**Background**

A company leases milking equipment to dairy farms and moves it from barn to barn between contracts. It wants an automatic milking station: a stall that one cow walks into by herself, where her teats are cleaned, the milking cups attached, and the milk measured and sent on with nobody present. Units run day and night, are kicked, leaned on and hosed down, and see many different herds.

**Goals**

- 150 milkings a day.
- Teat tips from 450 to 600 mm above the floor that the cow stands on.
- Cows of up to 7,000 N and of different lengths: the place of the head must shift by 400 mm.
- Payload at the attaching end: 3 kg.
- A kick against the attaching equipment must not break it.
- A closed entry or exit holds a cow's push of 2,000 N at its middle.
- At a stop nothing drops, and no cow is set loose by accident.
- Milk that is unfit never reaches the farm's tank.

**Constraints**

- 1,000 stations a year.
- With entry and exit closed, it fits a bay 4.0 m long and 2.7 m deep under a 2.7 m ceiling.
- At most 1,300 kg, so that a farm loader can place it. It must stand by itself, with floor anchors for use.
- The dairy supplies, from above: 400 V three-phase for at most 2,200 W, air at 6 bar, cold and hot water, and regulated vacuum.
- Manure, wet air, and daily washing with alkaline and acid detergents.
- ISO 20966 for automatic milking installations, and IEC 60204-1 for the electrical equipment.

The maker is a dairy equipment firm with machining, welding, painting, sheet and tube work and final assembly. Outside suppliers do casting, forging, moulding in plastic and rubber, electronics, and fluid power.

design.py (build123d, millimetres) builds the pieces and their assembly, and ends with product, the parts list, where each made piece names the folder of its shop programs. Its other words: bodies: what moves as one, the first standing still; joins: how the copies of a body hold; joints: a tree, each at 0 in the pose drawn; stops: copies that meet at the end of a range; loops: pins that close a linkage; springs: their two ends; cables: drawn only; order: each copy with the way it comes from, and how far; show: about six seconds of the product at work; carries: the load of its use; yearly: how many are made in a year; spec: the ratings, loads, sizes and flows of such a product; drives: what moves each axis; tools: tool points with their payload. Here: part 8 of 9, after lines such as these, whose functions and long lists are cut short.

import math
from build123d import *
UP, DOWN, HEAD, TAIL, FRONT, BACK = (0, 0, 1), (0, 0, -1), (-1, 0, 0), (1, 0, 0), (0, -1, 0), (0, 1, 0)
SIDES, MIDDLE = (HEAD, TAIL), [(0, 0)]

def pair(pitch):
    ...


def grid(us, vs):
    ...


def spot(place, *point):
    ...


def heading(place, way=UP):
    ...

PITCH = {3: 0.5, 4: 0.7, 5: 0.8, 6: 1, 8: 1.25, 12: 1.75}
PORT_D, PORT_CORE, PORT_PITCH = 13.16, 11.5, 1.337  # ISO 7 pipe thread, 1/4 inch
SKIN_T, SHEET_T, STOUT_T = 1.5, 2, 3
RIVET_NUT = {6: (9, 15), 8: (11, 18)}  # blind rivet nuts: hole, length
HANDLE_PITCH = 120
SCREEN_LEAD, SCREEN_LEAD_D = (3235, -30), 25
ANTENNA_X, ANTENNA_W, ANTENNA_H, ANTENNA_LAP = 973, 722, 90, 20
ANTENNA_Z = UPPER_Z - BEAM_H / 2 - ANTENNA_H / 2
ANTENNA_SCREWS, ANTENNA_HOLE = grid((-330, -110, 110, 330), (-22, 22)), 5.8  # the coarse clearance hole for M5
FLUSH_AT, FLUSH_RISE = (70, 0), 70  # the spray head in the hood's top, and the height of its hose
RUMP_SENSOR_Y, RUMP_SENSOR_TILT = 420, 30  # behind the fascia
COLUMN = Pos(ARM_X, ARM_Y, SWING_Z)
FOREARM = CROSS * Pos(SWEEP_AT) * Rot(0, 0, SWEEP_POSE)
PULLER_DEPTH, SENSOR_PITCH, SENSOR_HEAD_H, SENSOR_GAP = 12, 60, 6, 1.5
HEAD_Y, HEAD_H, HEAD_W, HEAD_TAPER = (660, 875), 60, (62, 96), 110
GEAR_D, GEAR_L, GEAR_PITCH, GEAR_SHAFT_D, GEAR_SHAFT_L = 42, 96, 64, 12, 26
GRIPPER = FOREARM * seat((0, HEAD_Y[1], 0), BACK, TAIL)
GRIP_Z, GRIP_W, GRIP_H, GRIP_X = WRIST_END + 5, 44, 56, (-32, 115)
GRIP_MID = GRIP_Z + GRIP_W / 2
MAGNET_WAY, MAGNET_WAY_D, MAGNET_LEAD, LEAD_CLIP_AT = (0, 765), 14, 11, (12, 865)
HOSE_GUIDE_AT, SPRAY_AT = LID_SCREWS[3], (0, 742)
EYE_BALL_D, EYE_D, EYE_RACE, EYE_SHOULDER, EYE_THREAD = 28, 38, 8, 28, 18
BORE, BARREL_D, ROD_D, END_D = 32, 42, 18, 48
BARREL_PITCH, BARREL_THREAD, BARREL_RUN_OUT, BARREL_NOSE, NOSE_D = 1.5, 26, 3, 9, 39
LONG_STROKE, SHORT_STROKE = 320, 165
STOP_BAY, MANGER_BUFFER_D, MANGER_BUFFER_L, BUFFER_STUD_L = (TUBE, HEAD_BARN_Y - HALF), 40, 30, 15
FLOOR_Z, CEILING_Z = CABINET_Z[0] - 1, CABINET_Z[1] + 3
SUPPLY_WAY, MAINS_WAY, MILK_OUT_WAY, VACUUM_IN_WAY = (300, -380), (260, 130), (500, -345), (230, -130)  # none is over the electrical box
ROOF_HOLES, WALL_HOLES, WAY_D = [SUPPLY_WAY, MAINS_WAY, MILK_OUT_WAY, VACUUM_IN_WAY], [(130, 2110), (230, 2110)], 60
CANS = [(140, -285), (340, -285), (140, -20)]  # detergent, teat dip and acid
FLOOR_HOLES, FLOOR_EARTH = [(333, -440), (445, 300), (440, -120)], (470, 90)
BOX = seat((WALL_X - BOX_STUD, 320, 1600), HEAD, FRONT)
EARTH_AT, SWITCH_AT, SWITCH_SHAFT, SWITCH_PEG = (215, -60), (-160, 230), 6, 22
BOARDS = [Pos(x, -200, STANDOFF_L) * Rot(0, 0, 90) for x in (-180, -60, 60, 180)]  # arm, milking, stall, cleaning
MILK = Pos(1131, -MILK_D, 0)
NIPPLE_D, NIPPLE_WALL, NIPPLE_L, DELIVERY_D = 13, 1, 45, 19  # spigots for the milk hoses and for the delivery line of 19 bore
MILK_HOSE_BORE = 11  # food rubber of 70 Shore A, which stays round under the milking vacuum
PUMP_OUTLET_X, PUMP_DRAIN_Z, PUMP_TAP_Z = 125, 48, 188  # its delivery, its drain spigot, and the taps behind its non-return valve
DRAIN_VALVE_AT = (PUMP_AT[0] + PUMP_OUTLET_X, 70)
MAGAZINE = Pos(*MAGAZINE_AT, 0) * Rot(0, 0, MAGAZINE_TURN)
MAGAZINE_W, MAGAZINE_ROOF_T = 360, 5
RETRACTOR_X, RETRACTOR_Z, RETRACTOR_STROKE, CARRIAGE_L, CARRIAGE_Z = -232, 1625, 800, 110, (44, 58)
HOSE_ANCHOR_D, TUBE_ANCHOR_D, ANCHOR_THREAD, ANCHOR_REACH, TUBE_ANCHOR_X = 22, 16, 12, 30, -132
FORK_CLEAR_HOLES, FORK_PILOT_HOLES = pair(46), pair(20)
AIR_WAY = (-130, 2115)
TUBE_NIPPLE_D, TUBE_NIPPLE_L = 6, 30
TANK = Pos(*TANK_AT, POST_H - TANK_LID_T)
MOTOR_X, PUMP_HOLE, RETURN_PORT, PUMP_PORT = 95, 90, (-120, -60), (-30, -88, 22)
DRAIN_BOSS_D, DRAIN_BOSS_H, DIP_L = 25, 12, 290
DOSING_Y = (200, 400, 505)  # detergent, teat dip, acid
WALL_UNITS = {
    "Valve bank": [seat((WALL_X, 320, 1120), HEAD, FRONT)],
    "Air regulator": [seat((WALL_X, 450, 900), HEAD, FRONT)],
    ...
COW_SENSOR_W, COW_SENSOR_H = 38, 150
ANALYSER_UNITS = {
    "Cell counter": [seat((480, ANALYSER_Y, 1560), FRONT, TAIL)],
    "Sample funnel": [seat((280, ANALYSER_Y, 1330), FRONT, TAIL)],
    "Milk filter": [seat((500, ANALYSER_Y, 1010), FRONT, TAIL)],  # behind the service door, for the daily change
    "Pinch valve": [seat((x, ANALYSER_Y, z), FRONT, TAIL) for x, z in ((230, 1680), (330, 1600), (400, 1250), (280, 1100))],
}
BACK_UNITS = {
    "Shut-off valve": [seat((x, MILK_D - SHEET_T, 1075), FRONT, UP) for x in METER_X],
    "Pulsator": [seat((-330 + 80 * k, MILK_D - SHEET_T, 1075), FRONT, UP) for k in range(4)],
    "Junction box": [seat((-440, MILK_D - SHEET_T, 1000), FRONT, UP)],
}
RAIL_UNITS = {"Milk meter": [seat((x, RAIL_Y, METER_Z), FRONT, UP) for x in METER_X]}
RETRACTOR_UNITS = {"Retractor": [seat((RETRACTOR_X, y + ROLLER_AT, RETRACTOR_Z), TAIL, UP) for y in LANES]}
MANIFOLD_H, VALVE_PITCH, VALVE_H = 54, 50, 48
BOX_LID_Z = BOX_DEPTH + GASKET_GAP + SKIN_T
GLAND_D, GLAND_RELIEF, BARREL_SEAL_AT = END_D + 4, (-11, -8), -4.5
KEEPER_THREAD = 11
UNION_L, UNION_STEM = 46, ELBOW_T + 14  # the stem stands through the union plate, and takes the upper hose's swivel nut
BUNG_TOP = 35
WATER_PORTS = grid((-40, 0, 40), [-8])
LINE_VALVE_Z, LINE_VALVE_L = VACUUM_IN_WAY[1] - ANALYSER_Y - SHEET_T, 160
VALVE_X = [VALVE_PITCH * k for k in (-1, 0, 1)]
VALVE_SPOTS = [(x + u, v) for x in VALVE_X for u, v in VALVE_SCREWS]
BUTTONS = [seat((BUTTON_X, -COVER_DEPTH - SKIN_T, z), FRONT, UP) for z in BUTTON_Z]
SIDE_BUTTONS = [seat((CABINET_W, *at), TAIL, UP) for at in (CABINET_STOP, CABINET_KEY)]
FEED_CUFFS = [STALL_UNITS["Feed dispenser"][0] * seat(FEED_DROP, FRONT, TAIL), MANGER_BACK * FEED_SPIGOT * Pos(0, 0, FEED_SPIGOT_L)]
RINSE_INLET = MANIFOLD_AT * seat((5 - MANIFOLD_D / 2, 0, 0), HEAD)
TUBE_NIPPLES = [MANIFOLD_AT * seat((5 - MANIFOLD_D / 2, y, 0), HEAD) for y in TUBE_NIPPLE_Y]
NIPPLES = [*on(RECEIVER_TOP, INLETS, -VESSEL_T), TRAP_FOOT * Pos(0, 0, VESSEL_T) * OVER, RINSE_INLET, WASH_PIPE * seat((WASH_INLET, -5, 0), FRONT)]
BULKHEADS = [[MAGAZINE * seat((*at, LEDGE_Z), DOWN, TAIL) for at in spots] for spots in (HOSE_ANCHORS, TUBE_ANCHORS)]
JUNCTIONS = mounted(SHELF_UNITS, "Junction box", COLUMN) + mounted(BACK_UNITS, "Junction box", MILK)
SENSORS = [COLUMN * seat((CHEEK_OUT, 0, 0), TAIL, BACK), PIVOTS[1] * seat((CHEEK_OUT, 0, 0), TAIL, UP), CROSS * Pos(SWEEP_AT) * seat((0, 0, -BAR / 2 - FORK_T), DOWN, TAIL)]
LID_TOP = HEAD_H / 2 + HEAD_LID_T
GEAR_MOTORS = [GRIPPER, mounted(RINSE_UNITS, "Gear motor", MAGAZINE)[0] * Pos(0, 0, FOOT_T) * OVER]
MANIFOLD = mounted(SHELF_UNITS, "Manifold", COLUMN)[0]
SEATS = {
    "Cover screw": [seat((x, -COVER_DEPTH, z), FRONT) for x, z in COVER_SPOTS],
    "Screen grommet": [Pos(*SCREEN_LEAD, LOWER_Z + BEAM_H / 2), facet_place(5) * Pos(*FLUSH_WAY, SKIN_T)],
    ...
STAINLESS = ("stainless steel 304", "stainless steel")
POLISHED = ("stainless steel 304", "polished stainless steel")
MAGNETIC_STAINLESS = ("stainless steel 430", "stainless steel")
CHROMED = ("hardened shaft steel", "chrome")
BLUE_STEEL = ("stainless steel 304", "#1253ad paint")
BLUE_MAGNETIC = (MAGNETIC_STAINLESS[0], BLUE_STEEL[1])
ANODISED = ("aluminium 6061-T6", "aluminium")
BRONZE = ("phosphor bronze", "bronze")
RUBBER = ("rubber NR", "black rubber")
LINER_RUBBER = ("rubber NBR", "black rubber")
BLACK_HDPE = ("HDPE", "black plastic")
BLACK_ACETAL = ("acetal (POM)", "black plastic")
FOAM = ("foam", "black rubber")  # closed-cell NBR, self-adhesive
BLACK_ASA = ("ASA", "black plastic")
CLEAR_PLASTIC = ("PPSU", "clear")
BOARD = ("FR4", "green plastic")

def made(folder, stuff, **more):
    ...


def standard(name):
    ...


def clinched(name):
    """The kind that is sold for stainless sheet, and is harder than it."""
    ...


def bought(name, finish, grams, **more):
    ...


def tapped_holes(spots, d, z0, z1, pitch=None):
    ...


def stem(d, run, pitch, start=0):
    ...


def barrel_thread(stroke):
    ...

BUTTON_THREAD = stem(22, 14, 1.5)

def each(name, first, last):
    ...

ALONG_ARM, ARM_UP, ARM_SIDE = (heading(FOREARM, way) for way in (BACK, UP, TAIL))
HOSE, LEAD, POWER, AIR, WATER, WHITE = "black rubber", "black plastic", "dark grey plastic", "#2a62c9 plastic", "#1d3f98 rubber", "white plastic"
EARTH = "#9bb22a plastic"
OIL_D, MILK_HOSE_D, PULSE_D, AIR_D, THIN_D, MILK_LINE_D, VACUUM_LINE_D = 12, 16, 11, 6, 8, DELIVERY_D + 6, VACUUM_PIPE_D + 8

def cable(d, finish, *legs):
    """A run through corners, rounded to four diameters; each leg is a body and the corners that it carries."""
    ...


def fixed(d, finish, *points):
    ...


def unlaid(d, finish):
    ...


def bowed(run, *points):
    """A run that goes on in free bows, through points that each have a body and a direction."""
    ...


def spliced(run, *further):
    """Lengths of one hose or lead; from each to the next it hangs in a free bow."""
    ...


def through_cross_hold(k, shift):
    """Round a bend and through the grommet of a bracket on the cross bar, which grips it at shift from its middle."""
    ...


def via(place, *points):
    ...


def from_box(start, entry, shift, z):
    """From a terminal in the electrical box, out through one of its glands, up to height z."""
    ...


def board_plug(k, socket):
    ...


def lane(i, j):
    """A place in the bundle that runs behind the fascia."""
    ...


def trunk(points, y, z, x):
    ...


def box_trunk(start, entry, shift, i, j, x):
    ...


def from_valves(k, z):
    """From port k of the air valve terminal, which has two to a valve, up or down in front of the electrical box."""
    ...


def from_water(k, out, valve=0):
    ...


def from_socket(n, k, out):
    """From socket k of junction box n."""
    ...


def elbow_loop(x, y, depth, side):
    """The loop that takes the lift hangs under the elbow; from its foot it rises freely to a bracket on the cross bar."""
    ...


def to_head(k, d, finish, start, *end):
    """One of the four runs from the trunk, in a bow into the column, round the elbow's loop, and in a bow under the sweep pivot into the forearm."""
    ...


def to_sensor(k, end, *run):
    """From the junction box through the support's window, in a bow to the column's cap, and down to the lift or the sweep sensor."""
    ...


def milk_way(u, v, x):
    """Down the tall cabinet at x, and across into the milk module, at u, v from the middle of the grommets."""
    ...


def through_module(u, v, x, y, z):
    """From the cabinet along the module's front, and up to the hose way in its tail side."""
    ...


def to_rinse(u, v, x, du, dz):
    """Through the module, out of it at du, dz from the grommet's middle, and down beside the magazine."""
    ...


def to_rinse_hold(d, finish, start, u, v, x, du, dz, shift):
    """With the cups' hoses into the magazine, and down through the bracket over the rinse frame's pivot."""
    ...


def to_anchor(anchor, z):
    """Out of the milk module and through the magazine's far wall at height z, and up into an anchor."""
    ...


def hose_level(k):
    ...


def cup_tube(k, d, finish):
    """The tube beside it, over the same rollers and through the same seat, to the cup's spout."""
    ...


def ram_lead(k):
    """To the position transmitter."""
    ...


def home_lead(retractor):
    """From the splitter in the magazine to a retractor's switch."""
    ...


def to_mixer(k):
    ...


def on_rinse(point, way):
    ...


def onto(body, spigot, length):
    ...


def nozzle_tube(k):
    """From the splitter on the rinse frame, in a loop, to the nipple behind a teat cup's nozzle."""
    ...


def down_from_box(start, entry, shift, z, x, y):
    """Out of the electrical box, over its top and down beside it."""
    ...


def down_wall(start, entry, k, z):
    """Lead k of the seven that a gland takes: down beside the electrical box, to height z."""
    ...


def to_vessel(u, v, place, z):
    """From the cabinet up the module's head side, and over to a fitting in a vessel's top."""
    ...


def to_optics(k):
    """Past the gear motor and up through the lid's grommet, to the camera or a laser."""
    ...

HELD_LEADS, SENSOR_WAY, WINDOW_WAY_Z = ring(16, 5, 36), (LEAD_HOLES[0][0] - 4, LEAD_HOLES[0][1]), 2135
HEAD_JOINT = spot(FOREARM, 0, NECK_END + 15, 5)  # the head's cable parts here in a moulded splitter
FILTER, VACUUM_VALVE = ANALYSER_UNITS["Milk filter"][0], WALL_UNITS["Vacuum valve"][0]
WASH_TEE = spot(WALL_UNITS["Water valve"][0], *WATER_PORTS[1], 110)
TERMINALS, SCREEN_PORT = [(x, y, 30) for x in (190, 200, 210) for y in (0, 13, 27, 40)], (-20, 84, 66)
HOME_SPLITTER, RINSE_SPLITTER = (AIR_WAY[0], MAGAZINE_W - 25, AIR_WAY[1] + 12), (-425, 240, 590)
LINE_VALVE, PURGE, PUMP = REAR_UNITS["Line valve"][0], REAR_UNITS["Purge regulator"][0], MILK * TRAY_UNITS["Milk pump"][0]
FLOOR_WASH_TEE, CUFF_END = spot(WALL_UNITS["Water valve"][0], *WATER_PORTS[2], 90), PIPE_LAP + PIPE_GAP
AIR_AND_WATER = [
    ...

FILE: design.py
    fixed(AIR_D, AIR, *from_valves(17, 940), *milk_way(0, -20, 500), *via(MILK, (-380, DRAIN_VALVE_AT[1], 380), (*DRAIN_VALVE_AT, 380), (*DRAIN_VALVE_AT, 212))),
    fixed(AIR_D, AIR, *from_valves(19, LINE_VALVE.position.Z), *via(LINE_VALVE, (0, 0, 476), (0, 0, LINE_VALVE_Z + 96))),
    # purge air: behind the pump's non-return valve, and to the four teat cups' nozzles
    fixed(AIR_D, WHITE, *from_valves(26, 920), *milk_way(0, 2, 478), *via(MILK, (-380, 95, 392), (-60, 95, 392)), *via(PUMP, (PUMP_OUTLET_X, -110, PUMP_TAP_Z), (PUMP_OUTLET_X, -25, PUMP_TAP_Z))),
    bowed(
        to_rinse_hold(THIN_D, WHITE, from_valves(27, 900), -10, 14, 392, -32, 22, (-1, -8)),
        on_rinse((-530, 285, 520), (0.3, 0.1, -1)), on_rinse((-465, 285, 485), (1, -0.1, 0.3)), on_rinse(RINSE_SPLITTER, (0.2, -0.5, 1)),
    ),
    *map(nozzle_tube, range(4)),
    # cold water: the cleaning cup's nozzle, the teat cups' nozzles, and the floor wash with the manure chute's flush
    fixed(12, WHITE, (240, -395, 2540), (310, -390, 2380), (310, -390, 2120), (270, 400, 2120), (270, 360, 880), (498, 350, 880), (498, 277, 880)),
    bowed(
        to_rinse_hold(THIN_D, WHITE, from_water(0, 110), -42, 0, 445, -32, -24, (-8, -1)),
        on_rinse((-620, 315, 470), (0.2, 0, -1)), onto("rinse frame", TUBE_NIPPLES[4], TUBE_NIPPLE_L),
    ),
    bowed(
        to_rinse_hold(MILK_HOSE_D, WATER, from_water(1, 90), -25, -22, 424, -36, -8, (3, 3.5)),
        on_rinse((-590, 183, 450), DOWN), on_rinse((-558, 183, 390), (1, 0, -0.7)), onto("rinse frame", RINSE_INLET, NIPPLE_L),
    ),
    fixed(MILK_HOSE_D, WATER, *from_water(2, 70), (400, 40, 700), (*FLOOR_HOLES[2], 560), (*FLOOR_HOLES[2], 50), (1560, -120, 50), (1680, -200, 70), *via(NIPPLES[6], (0, 0, NIPPLE_L + 90), (0, 0, NIPPLE_L))),
    fixed(10, WATER, *trunk([FLOOR_WASH_TEE, FLOOR_WASH_TEE + Vector(0, -60, 0), Vector(310, 60, 990), Vector(310, 60, lane(-1.5, 0)[1])], *lane(-1.5, 0), 2160), (2290, -130, 2000), (3170, -130, 2000), *via(SEATS["Spray head"][2], (-170, 0, FLUSH_RISE), (0, 0, FLUSH_RISE), (0, 0, BUNG_TOP))),
    # warm water and air to the cleaning cup, through the mixer
    fixed(10, WHITE, (340, 357, 880), (340, 357, 800), (370, 170, 690), *to_mixer(0)),
    fixed(10, WHITE, (300, 358, 990), (300, 358, 800), (350, 130, 690), *to_mixer(1)),
    fixed(AIR_D, WHITE, *from_valves(28, 700), (335, 200, 404), *to_mixer(2)),
    fixed(10, AIR, *to_mixer(3)[::-1], (388, 60, 500), (400, 0, 850), *through_module(-25, 16, 455, 246, hose_level(4)), *to_anchor(BULKHEADS[1][4], hose_level(4))),
    cup_tube(4, 10, AIR),
    # system wash: the dairy's hot water, with detergent or acid dosed into it, goes through the nozzles into the cups and to the receiver's spray head, and the pump sends it
    # to the drain; the trap's spray head has its own valve
    fixed(12, WHITE, (296, -366, 2290), (296, -366, 2090), (250, 400, 2090), (250, 360, 990), (498, 350, 990), (498, 277, 990)),
    *[fixed(6, WHITE, (x, y - 50, FLOOR_Z + 332), (x, y - 50, 560), (340, 100, 520), (340, port, 520), (468, port, 545), (468, port, 582)) for (x, y), port in zip(CANS, (y - 20 for y in DOSING_Y))],
    *[fixed(6, WHITE, (468, port, 582), (468, port, 545), (x, port, 545), (x, port, 945), (503, y, 945), (503, y, 968)) for port, x, y in ((DOSING_Y[0] + 20, 395, 220), (DOSING_Y[2] + 20, 385, 180))],
    fixed(MILK_HOSE_D, WATER, *from_water(1, 46, 1), WASH_TEE),
    *[fixed(10, WATER, *from_water(2 * k, 120, 1), *to_vessel(u, v, place, z)) for k, (place, u, v, z) in enumerate(zip(SEATS["Spray head"], (22, 36), (22, 8), (770, 755)))],
    # teat spray
    to_head(2, 6, WHITE, trunk([Vector(468, 420, 582), Vector(468, 420, 545), Vector(310, 440, 545), Vector(310, 440, lane(0, -1.6)[1])], *lane(0, -1.6), 2200), *via(FOREARM, (*SPRAY_AT, -4), (*SPRAY_AT, LID_TOP - 12))),
    # the feed hose hangs free from cuff to cuff, in a bow that the manger's swing draws out
    bowed(
        unlaid(60, "grey plastic"),
        ("frame", spot(FEED_CUFFS[0], 0, 0, CUFF_END), DOWN), ("manger", (583, 205, 1355), (-0.45, 0, -1)), ("manger", (583, 210, 1195), (0.5, 0, -1)), onto("manger", FEED_CUFFS[1], CUFF_END),
    ),
]

WIRES = [
    # mains, rails and earth inside the electrical box
    fixed(11, POWER, (*MAINS_WAY, 2330), (*MAINS_WAY, 2200), *via(BOX, (-160, 600, 100), (-160, 268, 100), (-160, 268, 56))),
    *[fixed(d, finish, *via(BOX, a, (*a[:2], z), (*b[:2], z), b)) for d, finish, z, a, b in (
        (7, POWER, 125, (-170, 192, 56), (-95, 262, 70)), (7, POWER, 125, (-75, 262, 70), (-45, 262, 70)), (6, POWER, 138, (-145, 192, 56), (100, 275, 108)),
        (6, POWER, 140, (120, 165, 108), (90, 20, 30)), (4, POWER, 125, (82, 5, 30), (20, 195, 94)), (5, POWER, 95, (82, 35, 30), (0, 20, 66)),
        (5, POWER, 132, (24, 196, 94), (100, 35, 30)), (4, LEAD, 80, (0, -12, 66), TERMINALS[11]),
        *((4, POWER, 132, (16, 188 + 4 * k, 94), board_plug(k, "stop")) for k in (0, 2)), *((4, LEAD, 140, board_plug(2, "valves"), (x, 198, 70)) for x in (-70, -20)), (3, LEAD, 100, (-70, 255, 70), (-25, 255, 70)),
        *((5, POWER, 80, TERMINALS[n], board_plug(k, "supply")) for k, n in enumerate((0, 4, 8, 3))), *((5, LEAD, 88, (-150 + 30 * k, -44, 66), board_plug(k, "bus")) for k in range(len(BOARDS))),
        (4, EARTH, 60, (217, 0, 30), (*EARTH_AT, SHEET_T + 6)),
    )],
    fixed(4, EARTH, *via(BOX, (-160, 268, 56), (-185, 268, 85), (-205, 240, 120), (-205, 100, 120), (217, 40, 120), (217, 40, 30))),
    fixed(4, EARTH, *via(BOX, *((EARTH_AT[0], EARTH_AT[1] - slack, z) for slack, z in ((0, SHEET_T + 6), (0, 45), (200, 45), (200, 115), (0, 115), (0, BOX_LID_Z - SKIN_T - 6))))),
    fixed(5, EARTH, *down_from_box((217, 20, 30), 5, (-7, 3), 1990, 460, 20), (460, 20, 400), (*FLOOR_EARTH, 300), (*FLOOR_EARTH, FLOOR_Z + 6)),
    # pump motors
    fixed(9, POWER, *from_box((-92, 198, 70), 1, (-5, 0), WALL_HOLES[1][1] + 16), (450, WALL_HOLES[1][0], WALL_HOLES[1][1] + 16), (1500, WALL_HOLES[1][0], WALL_HOLES[1][1] + 16), *via(TANK, (MOTOR_X, -230, -36), (MOTOR_X, -160, 110), (MOTOR_X, -70, 110))),
    fixed(9, POWER, *down_from_box((-42, 198, 70), 1, (5, 0), 2020, 470, -30), *milk_way(0, -10, 490), *via(MILK, (-380, 310, 390), (-150, 310, 370), (-150, 205, 370), (-150, 205, 292))),
    # arm: valves, joint sensors, head and gripper
    fixed(10, LEAD, *box_trunk(board_plug(0, "valves"), 2, (-5, -2), 1, -1, JUNCTIONS[0].position.X), *via(JUNCTIONS[0], (130, 0, 20), (55, 0, 20))),
    fixed(5, LEAD, *box_trunk(board_plug(0, "sensors"), 2, (0, 8), 1.6, -0.5, JUNCTIONS[0].position.X - 12), *via(JUNCTIONS[0], (130, 12, 20), (55, 12, 20))),
    *[fixed(5, LEAD, *from_socket(0, 6 + k, 105), *via(MANIFOLD, (x, y, 137), (x, y, MANIFOLD_H + 46))) for k, (x, y) in enumerate(grid(VALVE_X, (62, -62)))],
    fixed(5, LEAD, *from_socket(0, 0, 80), *via(SENSORS[0], (0, 70, 25), (0, 28, 25))),
    to_sensor(0, (40, 10), *via(COLUMN, (60, 10, -1535), (180, 110, -1535), (180, 110, -1474))),
    spliced(
        bowed(to_sensor(1, SENSOR_WAY, *elbow_loop(*SENSOR_WAY, 300, 20)), *through_cross_hold(1, HELD_LEADS[4])),
        cable(5, LEAD, ("cross bar", *via(SENSORS[2], (-25, 45, 76), (0, 0, 76), (0, 0, 46)))),
    ),
    to_head(0, 8, LEAD, box_trunk(board_plug(0, "steady"), 2, (5, -2), 0.3, -0.8, 2200)),
    to_head(3, 5, LEAD, box_trunk((-60, 84, 66), 5, (0, -7), -0.9, -0.8, 2200), *to_optics(0)),
    to_head(1, 6, LEAD, box_trunk(TERMINALS[1], 5, (0, 7), -0.3, -0.8, 2200), spot(GRIPPER, 4, 4, -GEAR_L)),
    *[cable(3, LEAD, ("forearm", HEAD_JOINT, *to_optics(k))) for k in (1, 2)],
    # the magnet's lead hangs in a loop under the wrist, which is as long at one end of the turn as at the other
    bowed(
        cable(4, LEAD, ("forearm", HEAD_JOINT, *via(FOREARM, (*MAGNET_WAY, 5), (*MAGNET_WAY, -48), (0, 820, -HEAD_H / 2 - 3), (0, LEAD_CLIP_AT[1] + 6, -HEAD_H / 2 - 3)))),
        ("forearm", spot(FOREARM, 0, 925, -55), heading(FOREARM, (0, 1, -0.2))), ("gripper", spot(GRIPPER, -75, 0, GRIP_MID + 22), -ALONG_ARM),
        *(("gripper", spot(GRIPPER, x, 0, GRIP_MID + z), heading(GRIPPER, TAIL)) for x, z in ((GRIP_X[0] - 18, 0), (40, 0), (GRIP_X[1], MAGNET_LEAD))),
    ),
    # screen and stop circuit
    fixed(7, LEAD, *box_trunk(SCREEN_PORT, 3, (-5, -3), 1.2, 0.3, 2180), (2300, -105, 2020), (SCREEN_LEAD[0] - 3.5, -105, 2020), (SCREEN_LEAD[0] - 3.5, -30, 1880), (SCREEN_LEAD[0] - 3.5, SCREEN_LEAD[1], 1130), (3175, -50, 1130), (3138, -50, 1130)),
    fixed(6, LEAD, *box_trunk((25, 186, 94), 3, (5, -3), 1.2, 0.9, 2190), (2310, -97, 2028), (SCREEN_LEAD[0] + 4, -97, 2028), (SCREEN_LEAD[0] + 4, -30, 1900), (SCREEN_LEAD[0] + 4, SCREEN_LEAD[1], 1100), *via(BUTTONS[0], (30, 0, -66), (5, 0, -66), (5, 0, -42))),
    *[fixed(3, LEAD, *via(upper, (-5, 0, -42), (-5, 0, -62)), *via(lower, (5, 0, -62), (5, 0, -42))) for upper, lower in zip(BUTTONS, BUTTONS[1:])],
    *[fixed(5, LEAD, *from_box(TERMINALS[9 + k], 4, (-6, 6 * k - 3), 2000), (408, 30, 2000), (490, -100, 1950), (520, -250, 1900), (556, -300, 1800), *via(button, (0, 60, -30), (0, 10, -30))) for k, button in enumerate(SIDE_BUTTONS)],
    # stall
    fixed(8, LEAD, *from_box(TERMINALS[5], 4, (1, -6), 2030), (408, 45, 2030), (480, 45, 1900), (480, 45, 1120), (510, 194, 1120)),
    fixed(4, LEAD, (510, 446, 1135), (510, 470, 1135), (443, 470, 1135), (443, 470, 1074), (443, 500, 1074)),  # on to the dump valve
    *map(ram_lead, range(3)),
    fixed(5, LEAD, *trunk(via(WALL_UNITS["Valve bank"][0], (70, 50, 20), (70, 85, 20), (70, 85, 225), (70, lane(0.3, 0.1)[1] - 1120, 225)), *lane(0.3, 0.1), 1700), *via(MAGAZINE, (AIR_WAY[0], MAGAZINE_W + 80, HOME_SPLITTER[2]), HOME_SPLITTER)),
    *map(home_lead, RETRACTOR_UNITS["Retractor"]),
    fixed(5, LEAD, *box_trunk(TERMINALS[6], 2, (-6, 6), -0.6, 0, 2200), (2320, -89, 2036), (3150, -89, 2036), (3165, -20, 2150), (3165, RUMP_SENSOR_Y, 2150), spot(SEATS["Rump sensor"][0], 0, -33, 18)),
    fixed(4, LEAD, *box_trunk(board_plug(2, "sensors"), 3, (-6, 5), 1.4, -0.1, 2170), (2290, -113, 2012), (SCREEN_LEAD[0] - 14, -113, 2012), (SCREEN_LEAD[0] - 14, -30, 1860), (SCREEN_LEAD[0] - 14, -30, 1450), *via(SEATS["Cow sensor"][0], (0, -70, 130), (0, -COW_SENSOR_W / 2, 130))),
    fixed(5, LEAD, *from_box(board_plug(2, "valves"), 4, (7, 1), WALL_HOLES[0][1]), (480, *WALL_HOLES[0]), (700, *WALL_HOLES[0]), (700, 150, 1900), (700, 275, 1850), (576, 275, 1850), (576, 275, 1800)),
    fixed(5, LEAD, *from_box(TERMINALS[6], 4, (2, 7), WALL_HOLES[0][1] - 10), (480, 120, 2100), (560, 120, 2100), (680, 100, 2100), (680, 100, ANTENNA_Z + ANTENNA_H / 2 - 3)),
    *[fixed(4, LEAD, *down_wall(board_plug(2, "valves"), 6, k, 735 + 5 * k), *via(place, (0, 75 + 5 * k, 38), (0, 60, 38))) for k, place in enumerate(WALL_UNITS["Dosing pump"])],
    fixed(4, LEAD, *down_wall(board_plug(2, "steady"), 6, 3, 220), (440, 250, 220), (440, 260, 310)),
    fixed(4, LEAD, *down_wall(board_plug(2, "steady"), 6, 4, 200), (440, 420, 200), *via(VACUUM_VALVE, (0, -100, 65), (0, -25, 65))),
    *[fixed(4, LEAD, *down_wall(board_plug(3, "valves"), 7, 3 * n + k, place.position.Z + 78), *via(place, (x, 78, 28), (x, 64, 28))) for n, place in enumerate(WALL_UNITS["Water valve"]) for k, (x, y) in enumerate(WATER_PORTS)],
    fixed(4, LEAD, *down_wall(board_plug(3, "steady"), 7, 6, 315), *via(WALL_UNITS["Water mixer"][0], (0, -105, 32), (0, -72, 32))),
    fixed(5, LEAD, *down_from_box(TERMINALS[7], 5, (7, 3), 2080, 480, -100), (480, -235, 1900), (480, -235, 1725)),
    *[fixed(3, LEAD, (468, -235, 1725), (468, -235, 1800), *via(place, (0, 110, 22), (0, 18, 22))) for place in ANALYSER_UNITS["Pinch valve"][:2]],
    *[fixed(3, LEAD, (460, -235, 1725), (460, -235, 1790), (385, -215, 1780), *via(place, (x, 60, 22), (0, 60, 22), (0, 18, 22))) for x, place in zip((-15, 80), ANALYSER_UNITS["Pinch valve"][2:])],
    # milk module and rinse frame
    fixed(9, LEAD, *down_from_box(board_plug(1, "valves"), 3, (0, 6), 2005, 490, -40), *milk_way(0, 38, 450), *via(MILK, (-440, 358, 600)), *via(JUNCTIONS[1], (-55, 0, 20))),
    *[fixed(4, LEAD, *via(BOX, board_plug(1, socket), (*board_plug(1, socket)[:2], 60), (*board_plug(1, "valves")[:2], 95))) for socket in ("steady", "bus")],  # the same cable's other plugs
    *[fixed(4, LEAD, *down_wall(board_plug(1, "sensors"), 6, 5 + k, 900), *to_vessel(14 + 20 * k, 36 - 6 * k, SEATS[name][0], 735 + 8 * k)) for k, name in enumerate(("Level probe", "Vacuum sensor"))],

    *[fixed(4, LEAD, *from_socket(1, 4 + k, 46), spot(MILK, -420, 300, 1137), *via(MILK * place, (62, 0, 60), (62, 0, 25), (depth, 0, 25))) for k, (place, depth) in enumerate((place, depth) for name, depth in (("Pulsator", 34), ("Shut-off valve", 28)) for place in BACK_UNITS[name])],
    *[fixed(4, LEAD, *from_socket(1, k, 90), spot(MILK, -420, 170, 1045), spot(MILK, -400, 100, 1045), *via(MILK * place, (100, 28, 25), (52, 28, 25))) for k, place in enumerate(RAIL_UNITS["Milk meter"])],
    fixed(6, LEAD, *down_from_box(TERMINALS[2], 5, (0, 0), 2010, 450, -10), *to_rinse(-25, 26, 406, -36, 10), *(spot(GEAR_MOTORS[1], 0, 0, -80) + Vector(0, 0, up) for up in (120, GEAR_D / 2))),
    # the 24 V cores of the cow sensor's and the screen's cables branch off to the fuse terminals
    *[fixed(3, LEAD, *via(BOX, TERMINALS[n], *((x, y, 72) for x, y, _ in (TERMINALS[n], plug)))) for n, plug in ((6, board_plug(2, "sensors")), (7, SCREEN_PORT))],
]

product = {
    "name": "Automatic milking station",
    "yearly": 1000,
    "pieces": {
        "Post": made("post", STAINLESS),
        "Mid post": made("mid_post", STAINLESS),
        "Head sill": made("head_sill", STAINLESS),
        "Tail sill": made("tail_sill", STAINLESS),
        "Sill cap": made("sill_cap", STAINLESS),
        "Head cross": made("head_cross", STAINLESS),
        "Tail cross": made("tail_cross", STAINLESS),
        "Centre cross": made("centre_cross", STAINLESS),
        "Centre tie": made("centre_tie", STAINLESS),
        "Head slant": made("head_slant", STAINLESS),
        "Tail slant": made("tail_slant", STAINLESS),
        "Top beam": made("top_beam", STAINLESS),
        "Head top cross": made("head_top_cross", STAINLESS),
        "Tail top cross": made("tail_top_cross", STAINLESS),
        "Centre top cross": made("centre_top_cross", STAINLESS),
        "Manger beam": made("manger_beam", STAINLESS),
        "Arm beam": made("arm_beam", STAINLESS),
        "Magazine beam": made("magazine_beam", STAINLESS),
        "Outrigger": made("outrigger", STAINLESS),
        "Head rail": made("head_rail", STAINLESS),
        "Tail rail": made("tail_rail", STAINLESS),
        "Panel bar": made("panel_bar", STAINLESS),
        "Panel rail": made("panel_rail", STAINLESS),
        "Anchor plate": made("anchor_plate", STAINLESS),
        "Deck": made("deck", STAINLESS),
        "Long rib": made("long_rib", STAINLESS),
        "Middle rib": made("middle_rib", STAINLESS),
        "Short rib": made("short_rib", STAINLESS),
        "Mat": made("mat", RUBBER),
        "Drain pan": made("drain_pan", STAINLESS),
        "Grate end": made("grate_end", STAINLESS),
        "Grate saddle": made("grate_saddle", STAINLESS),
        "Grate bar": made("grate_bar", STAINLESS),
        "Kick rail": made("kick_rail", STAINLESS),
        "Wash pipe": made("wash_pipe", STAINLESS),
        "Pipe cap": made("pipe_cap", STAINLESS),
        "Side wall": made("side_wall", STAINLESS),
        "Gusset": made("gusset", STAINLESS),
        "Upper wall": made("upper_wall", STAINLESS),
        "Head channel": made("head_channel", STAINLESS),
        "Tail channel": made("tail_channel", STAINLESS),
        "Upper head cover": made("upper_head_cover", STAINLESS),
        "Upper tail cover": made("upper_tail_cover", STAINLESS),
        "Lower cover": made("lower_cover", STAINLESS),
        "Screen box": made("screen_box", STAINLESS),
        "Cover end": made("cover_end", STAINLESS),
        "Cover stud": made("cover_stud", STAINLESS),
        "Cover screw": standard("ISO7380 M5x10"),
        "Screen grommet": bought("cable grommet 25", "black rubber", 3, material="rubber EPDM"),
        "Screen bracket": made("screen_bracket", STAINLESS),
        "Touch screen": bought("touch screen 14 inch 24 V 20 W IP65", "#0d1012 plastic", 3200),
        "Screen wing": made("screen_wing", STAINLESS),
        "Button plate": made("button_plate", STAINLESS),
        "Stop button": bought("emergency stop button 22 mm, two break contacts, 24 V", "red plastic", 60, threads=BUTTON_THREAD),
        "Reset button": bought("lit reset button 22 mm, 24 V", "#b0501e plastic", 35, threads=BUTTON_THREAD),
        "Selector": bought("selector switch 22 mm, 24 V", "dark grey plastic", 40, threads=BUTTON_THREAD),
        "Start button": bought("push button 22 mm, 24 V", "black plastic", 35, threads=BUTTON_THREAD),
        "Button nut": bought("ring nut M22x1.5", "black plastic", 3, threads=tapped_holes(MIDDLE, 22, 0, 6, 1.5)),
        "Antenna plate": made("antenna_plate", STAINLESS),
        "Antenna": bought("ear tag antenna 134 kHz 24 V", "black plastic", 1800, threads=tapped_holes(ANTENNA_SCREWS, 5, 0, 12)),
        "Bumper": made("bumper", BLACK_HDPE),
        "Sponge bracket": made("sponge_bracket", STAINLESS),
        "Sponge stub": made("sponge_stub", STAINLESS),
        "Sponge": bought("foam sponge roll 120 x 110", "#d9b572 foam", 45, material="foam"),
        "Rear hood": made("rear_hood", STAINLESS),
        "Hood top": made("hood_top", STAINLESS),
        "Rear plate": made("rear_plate", STAINLESS),
        "Rear rail": made("rear_rail", STAINLESS),
        "Manure chute": made("manure_chute", STAINLESS),
        "Tail guard": made("tail_guard", STAINLESS),
        "Service fascia": made("service_fascia", BLUE_STEEL),
        "Canopy head fascia": made("canopy_head_fascia", BLUE_STEEL),
        "Canopy front fascia": made("canopy_front_fascia", BLUE_STEEL),
        "Canopy tail fascia": made("canopy_tail_fascia", BLUE_STEEL),
        "Corner fascia": made("corner_fascia", BLUE_STEEL),
        "Tail fascia": made("tail_fascia", BLUE_STEEL),
        "Entry fascia": made("entry_fascia", BLUE_STEEL),
        "Barn fascia": made("barn_fascia", BLUE_STEEL),
        "Exit fascia": made("exit_fascia", BLUE_STEEL),
        "Fascia nut": bought("blind rivet nut M6, flush head", "stainless steel", 4, threads=tapped_holes(MIDDLE, 6, 0, -RIVET_NUT[6][1])),
        "Sill nut": bought("blind rivet nut M8, flush head", "stainless steel", 7, threads=tapped_holes(MIDDLE, 8, 0, -RIVET_NUT[8][1])),
        "Fascia screw": standard("ISO7380 M6x16"),
        "Gate rail": made("gate_rail", STAINLESS),
        "Rail cap": made("rail_cap", STAINLESS),
        "Hinge stub": made("hinge_stub", STAINLESS),
        "Gate bow": made("gate_bow", STAINLESS),
        "Gate upright": made("gate_upright", STAINLESS),
        "Corner upright": made("corner_upright", STAINLESS),
        "Inner bar": made("inner_bar", STAINLESS),
        "Outer bar": made("outer_bar", STAINLESS),
        "Knuckle": made("knuckle", STAINLESS),
        "Hinge bush": bought("flanged polymer plain bush 20 x 25 x 12", "#d8cf9a plastic", 6, material="acetal (POM)"),
        "Long sleeve": made("long_sleeve", STAINLESS),
        "Hinge shim": bought("shim ring DIN 988 13 x 19, packed to 1", "stainless steel", 1, material="stainless steel 304"),
        "Hinge sleeve": made("hinge_sleeve", STAINLESS),
        "Hinge plate": made("hinge_plate", STAINLESS),
        "Hinge gusset": made("hinge_gusset", STAINLESS),
        "Hinge bolt": standard("ISO4017 M12x120"),
        "Hinge nut": standard("ISO7040 M12"),
        "Entry stop": made("entry_stop", STAINLESS),
        "Exit stop": made("exit_stop", STAINLESS),
        "Gate buffer": bought("rubber buffer ring 50 x 30 with a bonded stainless sleeve for M12", "black rubber", 85),
        "Buffer bolt": standard("ISO4017 M12x60"),
        "Fence bracket": made("fence_bracket", STAINLESS),
        "Air conduit": made("air_conduit", STAINLESS),
        "Ram bracket": made("ram_bracket", STAINLESS),
        "Ram stud": made("ram_stud", STAINLESS),
        "Ram washer": bought("large washer ISO 7093 M8", "stainless steel", 6),
        "Ram screw": standard("ISO4017 M8x16"),
        "Ram": bought("round air cylinder, bore 63, rod 25, stroke 300, with spring-applied rod lock 6000 N, hand release and position transmitter 24 V", "stainless steel", 3500),
        "Ram rod": bought("round air cylinder, bore 63, rod 25, stroke 300, with spring-applied rod lock 6000 N, hand release and position transmitter 24 V", "chrome", 2000),
        "Ram sleeve": made("ram_sleeve", STAINLESS),
        "Clevis bolt": standard("ISO4017 M12x55"),
        "Manger stop": made("manger_stop", STAINLESS),
        "Manger buffer": bought("rubber buffer 40 x 30 with a stainless stud M8", "black rubber", 65, threads=stem(8, BUFFER_STUD_L, PITCH[8])),
        "Manger tube": made("manger_tube", STAINLESS),
        "Tube plug": bought("ribbed tube plug 42.4 x 4", "black plastic", 5, material="LDPE"),
        "Manger pan": made("manger_pan", STAINLESS),
        "Manger tie": made("manger_tie", STAINLESS),
        "Trough side": made("trough_side", STAINLESS),
        "Trough lip": made("trough_lip", STAINLESS),
        "Lip cap": made("lip_cap", STAINLESS),
        "Trough rim": made("trough_rim", STAINLESS),
        "Feed spigot": made("feed_spigot", STAINLESS),
        "Feed cuff": bought("screw-on rubber cuff for spiral hose, 54 bore, 55 long", "#8d9094 rubber", 45, material="rubber EPDM"),
        "Feed clip": bought("stainless worm-drive hose clip 50 to 70", "stainless steel", 28),
        "Feed dispenser": bought("auger feed dispenser with gear motor 24 V 40 W", "grey plastic", 4500),
        "Cow sensor": bought("laser distance sensor 24 V, 0.5 to 4.5 V out, in a stainless case", "stainless steel", 350),
        "Rump sensor": bought("sealed 3D time-of-flight sensor 24 V 10 W, CAN, 60 x 45 degrees", "dark grey paint", 750),
        "Cabinet floor": made("cabinet_floor", STAINLESS),
        "Cabinet roof": made("cabinet_roof", STAINLESS),
        "Cabinet wall": made("cabinet_wall", STAINLESS),
        "Wall nut": clinched("CLINCH M5"),
        "Door nut": clinched("CLINCH M6"),
        "Plate grommet": bought("cable grommet 60, for 3 mm", "black rubber", 9, material="rubber EPDM"),
        "Wall grommet": bought("cable grommet 60", "black rubber", 8, material="rubber EPDM"),
        "Trunk grommet": bought("cable grommet 90", "black rubber", 12, material="rubber EPDM"),
        "Hose grommet": bought("cable grommet 120", "black rubber", 16, material="rubber EPDM"),
        "Cabinet side": made("cabinet_side", STAINLESS),
        "Cabinet upright": made("cabinet_upright", STAINLESS),
        "Cabinet leg": made("cabinet_leg", STAINLESS),
        "Barn panel": made("barn_panel", BLUE_STEEL),
        "Service door": made("service_door", BLUE_STEEL),
        "Wide door": made("wide_door", BLUE_STEEL),
        "Narrow door": made("narrow_door", BLUE_STEEL),
        "Service door end": made("service_door_end", BLUE_STEEL),
        "Wide door end": made("wide_door_end", BLUE_STEEL),
        "Narrow door end": made("narrow_door_end", BLUE_STEEL),
        "Door strike": made("door_strike", BLUE_MAGNETIC),
        "Hatch": made("hatch", BLUE_STEEL),
        "Hatch screw": standard("ISO7380 M5x12"),
        "Hatch nut": standard("ISO7040 M5"),
        "Door pivot": standard("ISO7380 M6x16"),
        "Door washer": bought("PTFE thrust washer 6 x 14 x 1", "white plastic", 0.3, material="PTFE"),
        "Door shim": bought("PTFE thrust washer 6 x 14 x 2", "white plastic", 0.6, material="PTFE"),
        "Door catch": bought("magnetic door catch 60 N", "black plastic", 30),
        "Catch screw": standard("ISO4762 M5x10"),
        "Handle": bought("bridge handle, pitch 120, M6", "black plastic", 60, threads=tapped_holes(pair(HANDLE_PITCH), 6, 0, 14)),
        "Handle screw": standard("ISO7380 M6x12"),
        "Analyser panel": made("analyser_panel", STAINLESS),
        "Cell counter": bought("optical cell counter 24 V 15 W, CAN, with four valve outputs", "black plastic", 3500),
        "Sample funnel": bought("milk sampler with funnel", "#e0b060 plastic", 250),
        "Pinch valve": bought("pinch valve 24 V 3 W", "black plastic", 120),
        "Line valve": bought("3/2 vacuum valve, 38 bore, air operated, shuts the supply and vents through a filter when off", "stainless steel", 1600),
        "Purge regulator": bought("air filter regulator 2 bar with sterile filter 0.01 um", "dark grey plastic", 700),
        "Valve bank": bought("air valve terminal, two pressure zones: eight 5/3 valves with exhaust centre, five of them on proportional regulators 0.3 to 6 bar, and seven twin 3/2 valves, 24 V 1 W each, four analogue and eight switch inputs, CAN", "grey plastic", 3000),
        "Air regulator": bought("air filter regulator 6 bar", "dark grey plastic", 700),
        "Air isolator": bought("air shut-off valve that exhausts and takes a padlock, with soft-start dump valve 24 V 2 W", "red plastic", 650),
        "Water mixer": bought("thermostatic water mixer 38 C with check valves, outlet solenoid valve 24 V 6 W and air inlet with check valve", "brass", 800),
        "Dosing pump": bought("peristaltic dosing pump 24 V 12 W", "#1d63c8 plastic", 900),
        "Water valve": bought("triple water solenoid valve 24 V 6 W, with backflow preventer and dosing inlet", "white plastic", 600),
        "Vacuum valve": bought("3/2 vacuum valve, 12 bore, vents when off, 24 V 5 W", "black plastic", 250),
        "Divert trap": bought("wash water trap 3 l with float shut-off and drain valve 24 V 5 W", "clear", 900),
        "Wall screw": standard("ISO4762 M5x8"),
        "Detergent can": bought("detergent can 10 l, full", "white plastic", 11000),
        "Box stud": made("box_stud", STAINLESS),
        "Electrical box": made("electrical_box", STAINLESS),
        "Box lid": made("box_lid", STAINLESS),
        "Box gasket": made("box_gasket", FOAM),
        "Switch handle": bought("rotary handle for a main switch, 22 mm, IP65, with lid interlock, padlocks at off", "red plastic", 90, threads=BUTTON_THREAD),
        "Cable gland": bought("cable gland M32 IP66 with cord grip and multiple insert", "grey plastic", 35, threads=stem(32, 9, 1.5)),
        "Cable gland nut": bought("ring nut M32x1.5", "grey plastic", 6, threads=tapped_holes(MIDDLE, 32, 0, 6, 1.5)),
        "Mains gland": bought("cable gland M20 with cord grip, for 7 to 13", "grey plastic", 12, threads=stem(20, 9, 1.5)),
        "Gland nut": bought("ring nut M20x1.5", "grey plastic", 3, threads=tapped_holes(MIDDLE, 20, 0, 6, 1.5)),
        "Earth screw": standard("ISO4762 M6x12"),
        "Earth nut": standard("ISO7040 M6"),
        "Breaker": bought("main switch and circuit breaker with extension shaft, four poles, 400 V 16 A, residual current 30 mA", "light grey plastic", 480),
        "Contactor": bought("motor contactor with overload relay and break contact, 400 V 9 A, coil 24 V", "dark grey plastic", 480),
        "Safety relay": bought("two-channel safety relay 24 V, three contacts of 6 A", "yellow plastic", 200),
        "Power supply": bought("power supply 230 V to 24 V 20 A", "aluminium", 1500),
        "Computer": bought("fanless station computer 24 V 25 W, CAN and three Ethernet ports, one with PoE", "black paint", 1800),
        "Terminal strip": bought("terminal strip, 24 ways, with earth terminals and 5 A fuse terminals", "grey plastic", 300),
        "Standoff": clinched("STANDOFF M3x10"),
        "Bus board": made("bus_board", BOARD),
        "Board screw": standard("ISO7380 M3x6"),
        "Tank lid": made("tank_lid", STAINLESS),
        "Tank gasket": made("tank_gasket", FOAM),
        "Tank washer": standard("ISO7089 M6"),
        "Filler cap": bought("push-in filler cap 32 with breather and dipstick", "black rubber", 90, material="rubber NBR"),
        "Tank wrap": made("tank_wrap", BLUE_STEEL),
        "Tank end": made("tank_end", BLUE_STEEL),
        "Drain boss": made("drain_boss", BLUE_STEEL),
        "Drain plug": bought("oil drain plug M12 with sealing ring", "zinc steel", 20, threads=stem(12, DRAIN_BOSS_H, PITCH[12])),
        "Return elbow": bought("hydraulic hose elbow 1/4 inch with dip tube", "zinc steel", 130, threads=stem(PORT_D, 9, PORT_PITCH)),
        "Tank screw": standard("ISO4762 M6x10"),
        "Pump motor": bought("gear pump 11 l/min 50 bar with strainer, pressure port in its flange and motor 400 V 1.1 kW", "#174f9e paint", 14000),
        "Pump seal": {"bought": "ORING 96x3"},
        "Oil filter": bought("hydraulic pressure filter 10 um, 20 l/min, 110 bar, with clogging indicator", "aluminium", 900),
        "Motor screw": standard("ISO4762 M5x12"),
        "Manifold": bought("load-sensing manifold for three valves ISO 4401-03, with bypass compensator 8 bar, pump relief 50 bar, pilot-operated checks and shock valves 80 bar", "aluminium", 1600, threads=tapped_holes(VALVE_SPOTS, 5, MANIFOLD_H, MANIFOLD_H - 12)),
        "Junction box": bought("sealed distribution box, twelve ways, 24 V", "black plastic", 220),
        "Oil valve": bought("proportional valve 4/3 ISO 4401-03, closed centre, 24 V 0.8 A", "black paint", 1900),
        "Valve screw": standard("ISO4762 M5x55"),
        "Hose union": bought("hydraulic bulkhead union 1/4 inch, with a hose end each side", "zinc steel", 70, threads=stem(PORT_D, UNION_STEM, PORT_PITCH)),
        "Milk head side": made("milk_head_side", STAINLESS),
        "Milk tail side": made("milk_tail_side", STAINLESS),
        "Milk back": made("milk_back", STAINLESS),
        "Milk tray": made("milk_tray", STAINLESS),
        "Meter rail": made("meter_rail", STAINLESS),
        "Skirt": made("skirt", STAINLESS),
        "Skirt band": made("skirt_band", STAINLESS),
        "Middle panel": made("middle_panel", STAINLESS),
        "Upper panel": made("upper_panel", STAINLESS),
        "Panel hook": made("panel_hook", STAINLESS),
        "Milk lid": made("milk_lid", STAINLESS),
        "Lid end": made("lid_end", STAINLESS),
        "Lid pivot": standard("ISO7380 M5x12"),
        "Lid nut": standard("ISO7040 M5"),
        "Module stud": made("module_stud", STAINLESS),
        "Receiver bowl": made("receiver_bowl", POLISHED),
        "Receiver top": made("receiver_top", POLISHED),
        "Trap bowl": made("trap_bowl", POLISHED),
        "Trap top": made("trap_top", POLISHED),
        "Receiver gasket": bought("silicone flat gasket 304 x 320 x 3", "white rubber", 28, material="silicone"),
        "Receiver clamp": bought("stainless V-band clip 320, one springy band with a toggle", "stainless steel", 380, flexible=True),
        "Trap gasket": bought("silicone flat gasket 204 x 220 x 3", "white rubber", 19, material="silicone"),
        "Trap clamp": bought("stainless V-band clip 220, one springy band with a toggle", "stainless steel", 280, flexible=True),
        "Level probe": bought("sanitary level probe 300 in a silicone bung 25, 5 V, 0.5 to 4.5 V out", "stainless steel", 130, material="silicone"),
        "Vacuum sensor": bought("vacuum sensor 0 to 60 kPa in a silicone bung 25, 5 V, 0.5 to 4.5 V out", "black plastic", 30, material="silicone"),
        "Spray head": bought("spray ball 20 in a silicone bung 25", "white plastic", 35, material="silicone"),
        "Float valve": bought("sanitary trap float ball 40 in its weld-in cage, for pipe 38", "stainless steel", 90, material="stainless steel 304"),
        "Milk sleeve": bought("reinforced silicone sleeve, 25 bore, 55 long", "white rubber", 24, material="silicone"),
        "Milk clip": bought("stainless worm-drive hose clip 25 to 40", "stainless steel", 22),
        "Vacuum sleeve": bought("reinforced silicone sleeve, 38 bore, 55 long", "white rubber", 35, material="silicone"),
        "Vacuum clip": bought("stainless worm-drive hose clip 32 to 50", "stainless steel", 24),
        "Receiver bracket": made("receiver_bracket", STAINLESS),
        "Receiver leg": made("receiver_leg", STAINLESS),
        "Trap bracket": made("trap_bracket", STAINLESS),
        "Nipple": made("nipple", STAINLESS),
        "Milk pipe": made("milk_pipe", STAINLESS),
        "Vacuum pipe": made("vacuum_pipe", STAINLESS),
        "Milk pump": bought("centrifugal milk pump with drain spigot, non-return valve, sample tap, air tap with check valve and motor 400 V 0.55 kW", "#1d63c8 paint", 12000),
        "Divert valve": bought("sanitary divert valve DN20, air operated, spring return", "stainless steel", 2500),
        "Drain valve": bought("sanitary drain valve, 12 bore, air operated, spring opens", "stainless steel", 600),
        "Shut-off valve": bought("milk shut-off valve 24 V 3 W", "black plastic", 180),
        "Pulsator": bought("pulsator 24 V 4 W", "#1d3fa8 plastic", 300),
        "Milk filter": bought("in-line milk filter DN20", "stainless steel", 1400),
        "Back screw": standard("TAPPING 4.8x9.5"),
        "Milk meter": bought("optical milk meter with conductivity cell 24 V 3 W", "black plastic", 600),
        "Near wall": made("near_wall", STAINLESS),
        "Pivot ear": made("pivot_ear", STAINLESS),
        "Edge guard": made("edge_guard", BLACK_HDPE),
        "Edge screw": standard("TAPPING 4.8x16"),
        "Far wall": made("far_wall", STAINLESS),
        "Magazine header": made("magazine_header", STAINLESS),
        "Retractor plate": made("retractor_plate", STAINLESS),
        "Magazine roof": made("magazine_roof", STAINLESS),
        "Magazine bolt": standard("ISO4017 M8x20"),
        "Magazine door": made("magazine_door", STAINLESS),
        "Seat plate": made("seat_plate", STAINLESS),
        "Guide plate": made("guide_plate", STAINLESS),
        "Cup seat": made("cup_seat", BLACK_ACETAL),
        "Seat screw": standard("ISO7380 M4x10"),
        "Retractor": bought("rodless air cylinder, bore 25, stroke 800, both ports at one end, with magnetic switch 24 V", "aluminium", 2400),
        "Carriage": bought("rodless air cylinder, bore 25, stroke 800, both ports at one end, with magnetic switch 24 V", "dark grey paint", 250, threads=tapped_holes(FORK_CLEAR_HOLES, 5, CARRIAGE_Z[1], CARRIAGE_Z[1] - 10)),
        "Hose anchor": bought(f"stainless bulkhead union M22x1.5 with clamping nuts for hose {MILK_HOSE_D} x {MILK_HOSE_BORE}", "stainless steel", 95, threads=stem(HOSE_ANCHOR_D, ANCHOR_THREAD, 1.5)),
        "Hose anchor nut": bought("stainless ring nut M22x1.5", "stainless steel", 13, threads=tapped_holes(MIDDLE, HOSE_ANCHOR_D, 0, 6, 1.5)),
        "Tube anchor": bought("stainless bulkhead union M16x1.5 with clamping nuts for tube 10 to 11", "stainless steel", 55, threads=stem(TUBE_ANCHOR_D, ANCHOR_THREAD, 1.5)),
        "Tube anchor nut": bought("stainless ring nut M16x1.5", "stainless steel", 7, threads=tapped_holes(MIDDLE, TUBE_ANCHOR_D, 0, 5, 1.5)),
        "Roller fork": made("roller_fork", STAINLESS),
        "Hose keeper": made("hose_keeper", STAINLESS),
        "Hose roller": made("hose_roller", BLACK_ACETAL),
        "Roller sleeve": bought("stainless spacer 8 x 6.2 x 37", "stainless steel", 6, material="stainless steel 304"),
        "Roller axle": standard("ISO7380 M6x45"),
        "Splash flap": made("splash_flap", RUBBER),
        "Flap strip": made("flap_strip", STAINLESS),
        "Flap screw": standard("ISO7380 M5x16"),
        "Rinse frame": made("rinse_frame", STAINLESS),
        "Rinse shield": made("rinse_shield", STAINLESS),
        "Rinse manifold": made("rinse_manifold", STAINLESS),
        "Manifold wall": made("manifold_wall", STAINLESS),
        "Short manifold": made("short_manifold", STAINLESS),
        "Tube nipple": made("tube_nipple", STAINLESS),
        "Rinse nozzle": made("rinse_nozzle", STAINLESS),
        "Rinse pivot": made("rinse_pivot", STAINLESS),
        "Rinse pivot screw": standard("ISO4017 M8x16"),
        "Cup shell": made("cup_shell", POLISHED),
        "Cup pad": made("cup_pad", MAGNETIC_STAINLESS),
        "Liner": made("liner", LINER_RUBBER),
        "Cup cap": made("cup_cap", BLACK_ACETAL),
        "Cap seal": {"bought": "ORING 41.5x1.5"},
        "Tail piece": bought(f"barbed connector for milk hose of {MILK_HOSE_BORE} bore, with air vent 0.8", "stainless steel", 9),
        "Spout": bought("barbed hose connector 7", "stainless steel", 3),
        "Water spout": bought("barbed hose connector 6, short", "stainless steel", 2),
        "Cleaning cup": made("cleaning_cup", CLEAR_PLASTIC),
        "Swirl sleeve": made("swirl_sleeve", CLEAR_PLASTIC),
        "Cup lip": made("cup_lip", LINER_RUBBER),
        "Support cheek": made("support_cheek", STAINLESS),
        "Support tie": made("support_tie", STAINLESS),
        "Valve shelf": made("valve_shelf", STAINLESS),
        "Beam sleeve": made("beam_sleeve", STAINLESS),
        "Support shim": bought("slotted stainless shim 50 x 50 for M12, packed to 2", "stainless steel", 33, material="stainless steel 304"),
        "Pivot bush": bought("flanged polymer plain bush 20 x 25 x 12", "#d8cf9a plastic", 6, material="acetal (POM)"),
        "Pivot bar": made("pivot_bar", STAINLESS),
        "Stub pin": made("stub_pin", STAINLESS),
        "Sweep pin": made("sweep_pin", STAINLESS),
        "Pin screw": standard("ISO4762 M6x30"),
        "Joint sensor": bought("sealed contactless angle sensor 5 V, 0.5 to 4.5 V out, air gap 0.5 to 3", "black plastic", 140),
        "Sensor magnet": bought("screw-in magnet M8 for an angle sensor", "stainless steel", 10, threads=stem(8, PULLER_DEPTH - 2, PITCH[8])),
        "Column cap": made("column_cap", STAINLESS),
        "Hose bracket": made("hose_bracket", STAINLESS),
        "Cap grommet": bought("cable entry 34, for 8 mm, with a rubber insert that grips each lead or hose", "black rubber", 9, material="rubber NBR"),
        "Column": made("column", POLISHED),
        "Column doubler": made("column_doubler", STAINLESS),
        "Cylinder bracket": made("cylinder_bracket", STAINLESS),
        "Eye lug": made("eye_lug", STAINLESS),
        "Elbow plate": made("elbow_plate", STAINLESS),
        "Elbow cheek": made("elbow_cheek", STAINLESS),
        "Elbow tab": made("elbow_tab", STAINLESS),
        "Union plate": made("union_plate", STAINLESS),
        "Elbow grommet": bought("cable entry 25, for 8 mm, with a rubber insert that grips each lead", "black rubber", 6, material="rubber NBR"),
        "Elbow cover": made("elbow_cover", STAINLESS),
        "Elbow screw": standard("ISO7380 M5x8"),
        "Sweep fork": made("sweep_fork", STAINLESS),
        "Forearm hub": made("forearm_hub", STAINLESS),
        "Hub flange": made("hub_flange", STAINLESS),
        "Tube flange": made("tube_flange", STAINLESS),
        "Flange screw": standard("ISO4762 M8x16"),
        "Forearm": made("forearm", STAINLESS),
        "Lead bush": bought("cable bush 22 x 19", "black plastic", 1.2, material="PA6"),
        "Neck": made("neck", STAINLESS),
        "Head": made("head", ANODISED),
        "Neck screw": standard("ISO7380 M6x20"),
        "Head lid": made("head_lid", STAINLESS),
        "Lead grommet": bought("membrane grommet 18", "black rubber", 2, material="rubber EPDM"),
        "Head screw": standard("ISO7380 M4x12"),
        "Guide stud": standard("ISO4026 M4x20"),
        "Hose guide": made("hose_guide", BLACK_ACETAL),
        "Spray nozzle": bought("teat spray nozzle M5", "white plastic", 4, threads=stem(5, 5, PITCH[5])),
        "Optics bracket": made("optics_bracket", STAINLESS),
        "Camera": bought("camera module, Gigabit Ethernet with PoE, 2 W", "black plastic", 25),
        "Laser": bought("line laser module class 2, 24 V 0.3 W", "brass", 12),
        "Hood gasket": made("hood_gasket", FOAM),
        "Hood spacer": bought("stainless spacer 8 x 4.3 x 1.6", "stainless steel", 0.5, material="stainless steel 304"),
        "Camera hood": made("camera_hood", BLACK_ASA),
        "Pane": bought("toughened glass pane 56 x 46 x 3", "clear", 19, material="glass"),
        "Gear motor": bought("sealed planetary gear motor 42 with built-in CAN drive, holding brake, slip clutch 10 N m and absolute output encoder, 24 V 50 W, 8 N m", "black paint", 760),
        "Gear shaft": bought("sealed planetary gear motor 42 with built-in CAN drive, holding brake, slip clutch 10 N m and absolute output encoder, 24 V 50 W, 8 N m", "stainless steel", 55),
        "Wrist housing": made("wrist_housing", ANODISED),
        "Wrist bush": bought("flanged polymer plain bush 30 x 34 x 10", "#d8cf9a plastic", 5, material="acetal (POM)"),
        "Wrist screw": standard("ISO4762 M5x40"),
        "Wrist keeper": bought("stainless hexagon screw with dog point DIN 561 M8 x 16", "stainless steel", 9, threads=stem(8, KEEPER_THREAD, PITCH[8])),
        "Head grommet": bought("cable grommet 14, for 5 mm", "black rubber", 1.5, material="rubber EPDM"),
        "Lead clip": bought("P-clip for a lead of 4, hole for M4", "black plastic", 0.4, material="PA6"),
        "Gripper drive screw": standard("ISO4762 M5x16"),
        "Drive hub": made("drive_hub", STAINLESS),
        "Wrist hub": made("wrist_hub", STAINLESS),
        "Hub screw": standard("ISO4026 M6x10"),
        "Gripper bracket": made("gripper_bracket", STAINLESS),
        "Gripper bridge": made("gripper_bridge", STAINLESS),
        "Gripper grommet": bought("cable grommet 12, for 3 mm, that grips a lead of 4", "black rubber", 1, material="rubber EPDM"),
        "Gripper end": made("gripper_end", STAINLESS),
        "Yoke": made("yoke", BLACK_ACETAL),
        "Magnet": bought("permanent holding magnet 30 x 24 with a hollow pole for round work, 150 N, released by current, 24 V 4 W", "zinc steel", 85, threads=tapped_holes(MIDDLE, 5, 0, 10)),
        "Cylinder base": made("cylinder_base", STAINLESS),
        "Long barrel": made("long_barrel", STAINLESS, threads=barrel_thread(LONG_STROKE)),
        "Short barrel": made("short_barrel", STAINLESS, threads=barrel_thread(SHORT_STROKE)),
        "Barrel guard": made("barrel_guard", STAINLESS),
        "Gland": made("gland", ANODISED, threads=tapped_holes(MIDDLE, BARREL_D, -BARREL_THREAD, GLAND_RELIEF[0], BARREL_PITCH)),
        "Rod seal": {"bought": "ORING 18x2.5"},
        "Barrel seal": {"bought": "ORING 38.5x2.5"},
        "Wiper": bought("rod wiper 18 x 24", "black rubber", 1, material="rubber NBR"),
        "Guide ring": bought("split rod guide ring 18 x 21 x 5.8", "#8a5a2b plastic", 1, material="PTFE", flexible=True),
        "Port elbow": bought("hydraulic hose elbow 1/4 inch", "zinc steel", 70, threads=stem(PORT_D, 9, PORT_PITCH)),
        "Lift pipe": made("lift_pipe", STAINLESS),
        "Hose end": bought("hydraulic hose end with cutting ring for pipe 10", "zinc steel", 50),
        "Pipe strap": bought("rubber hose strap 16 x 2 with a hook", "black rubber", 6, material="rubber EPDM"),
        "Swing rod": made("swing_rod", CHROMED),
        "Lift rod": made("lift_rod", CHROMED),
        "Sweep rod": made("sweep_rod", CHROMED),
        "Piston": made("piston", BRONZE),
        "Piston seal": {"bought": "ORING 27.5x2.5"},
        "Piston washer": bought("bonded seal M12, 12.7 x 19 x 1.5", "zinc steel", 2),
        "Piston screw": standard("ISO4762 M12x25"),
        "Eye": bought("stainless ball rod end M12, high misalignment", "stainless steel", 60, threads=stem(12, -EYE_THREAD, PITCH[12], EYE_SHOULDER)),
        "Eye ball": bought("stainless ball rod end M12, high misalignment", "chrome", 70),
        "Eye bolt": standard("ISO4017 M12x65"),
        "Fork bolt": standard("ISO4017 M12x90"),
        "Eye spacer": made("eye_spacer", STAINLESS),
        "Bellows": bought("rubber rod bellows 18 to 30, 150 to 310 long", "black rubber", 110, material="rubber CR"),
    },
    "bodies": {
        "frame": [],
        "entry gate": [*each("Gate rail", 1, 2), *each("Gate bow", 1, 2), "Gate upright-1", *each("Corner upright", 1, 2), *each("Inner bar", 1, 5),
            *each("Outer bar", 1, 5), *each("Knuckle", 1, 2), *each("Hinge bush", 1, 4), "Hinge plate-14", "Ram stud-3", "Ram washer-3", "Ram screw-3",
            *each("Rail cap", 1, 2), *each("Hinge stub", 1, 2)],
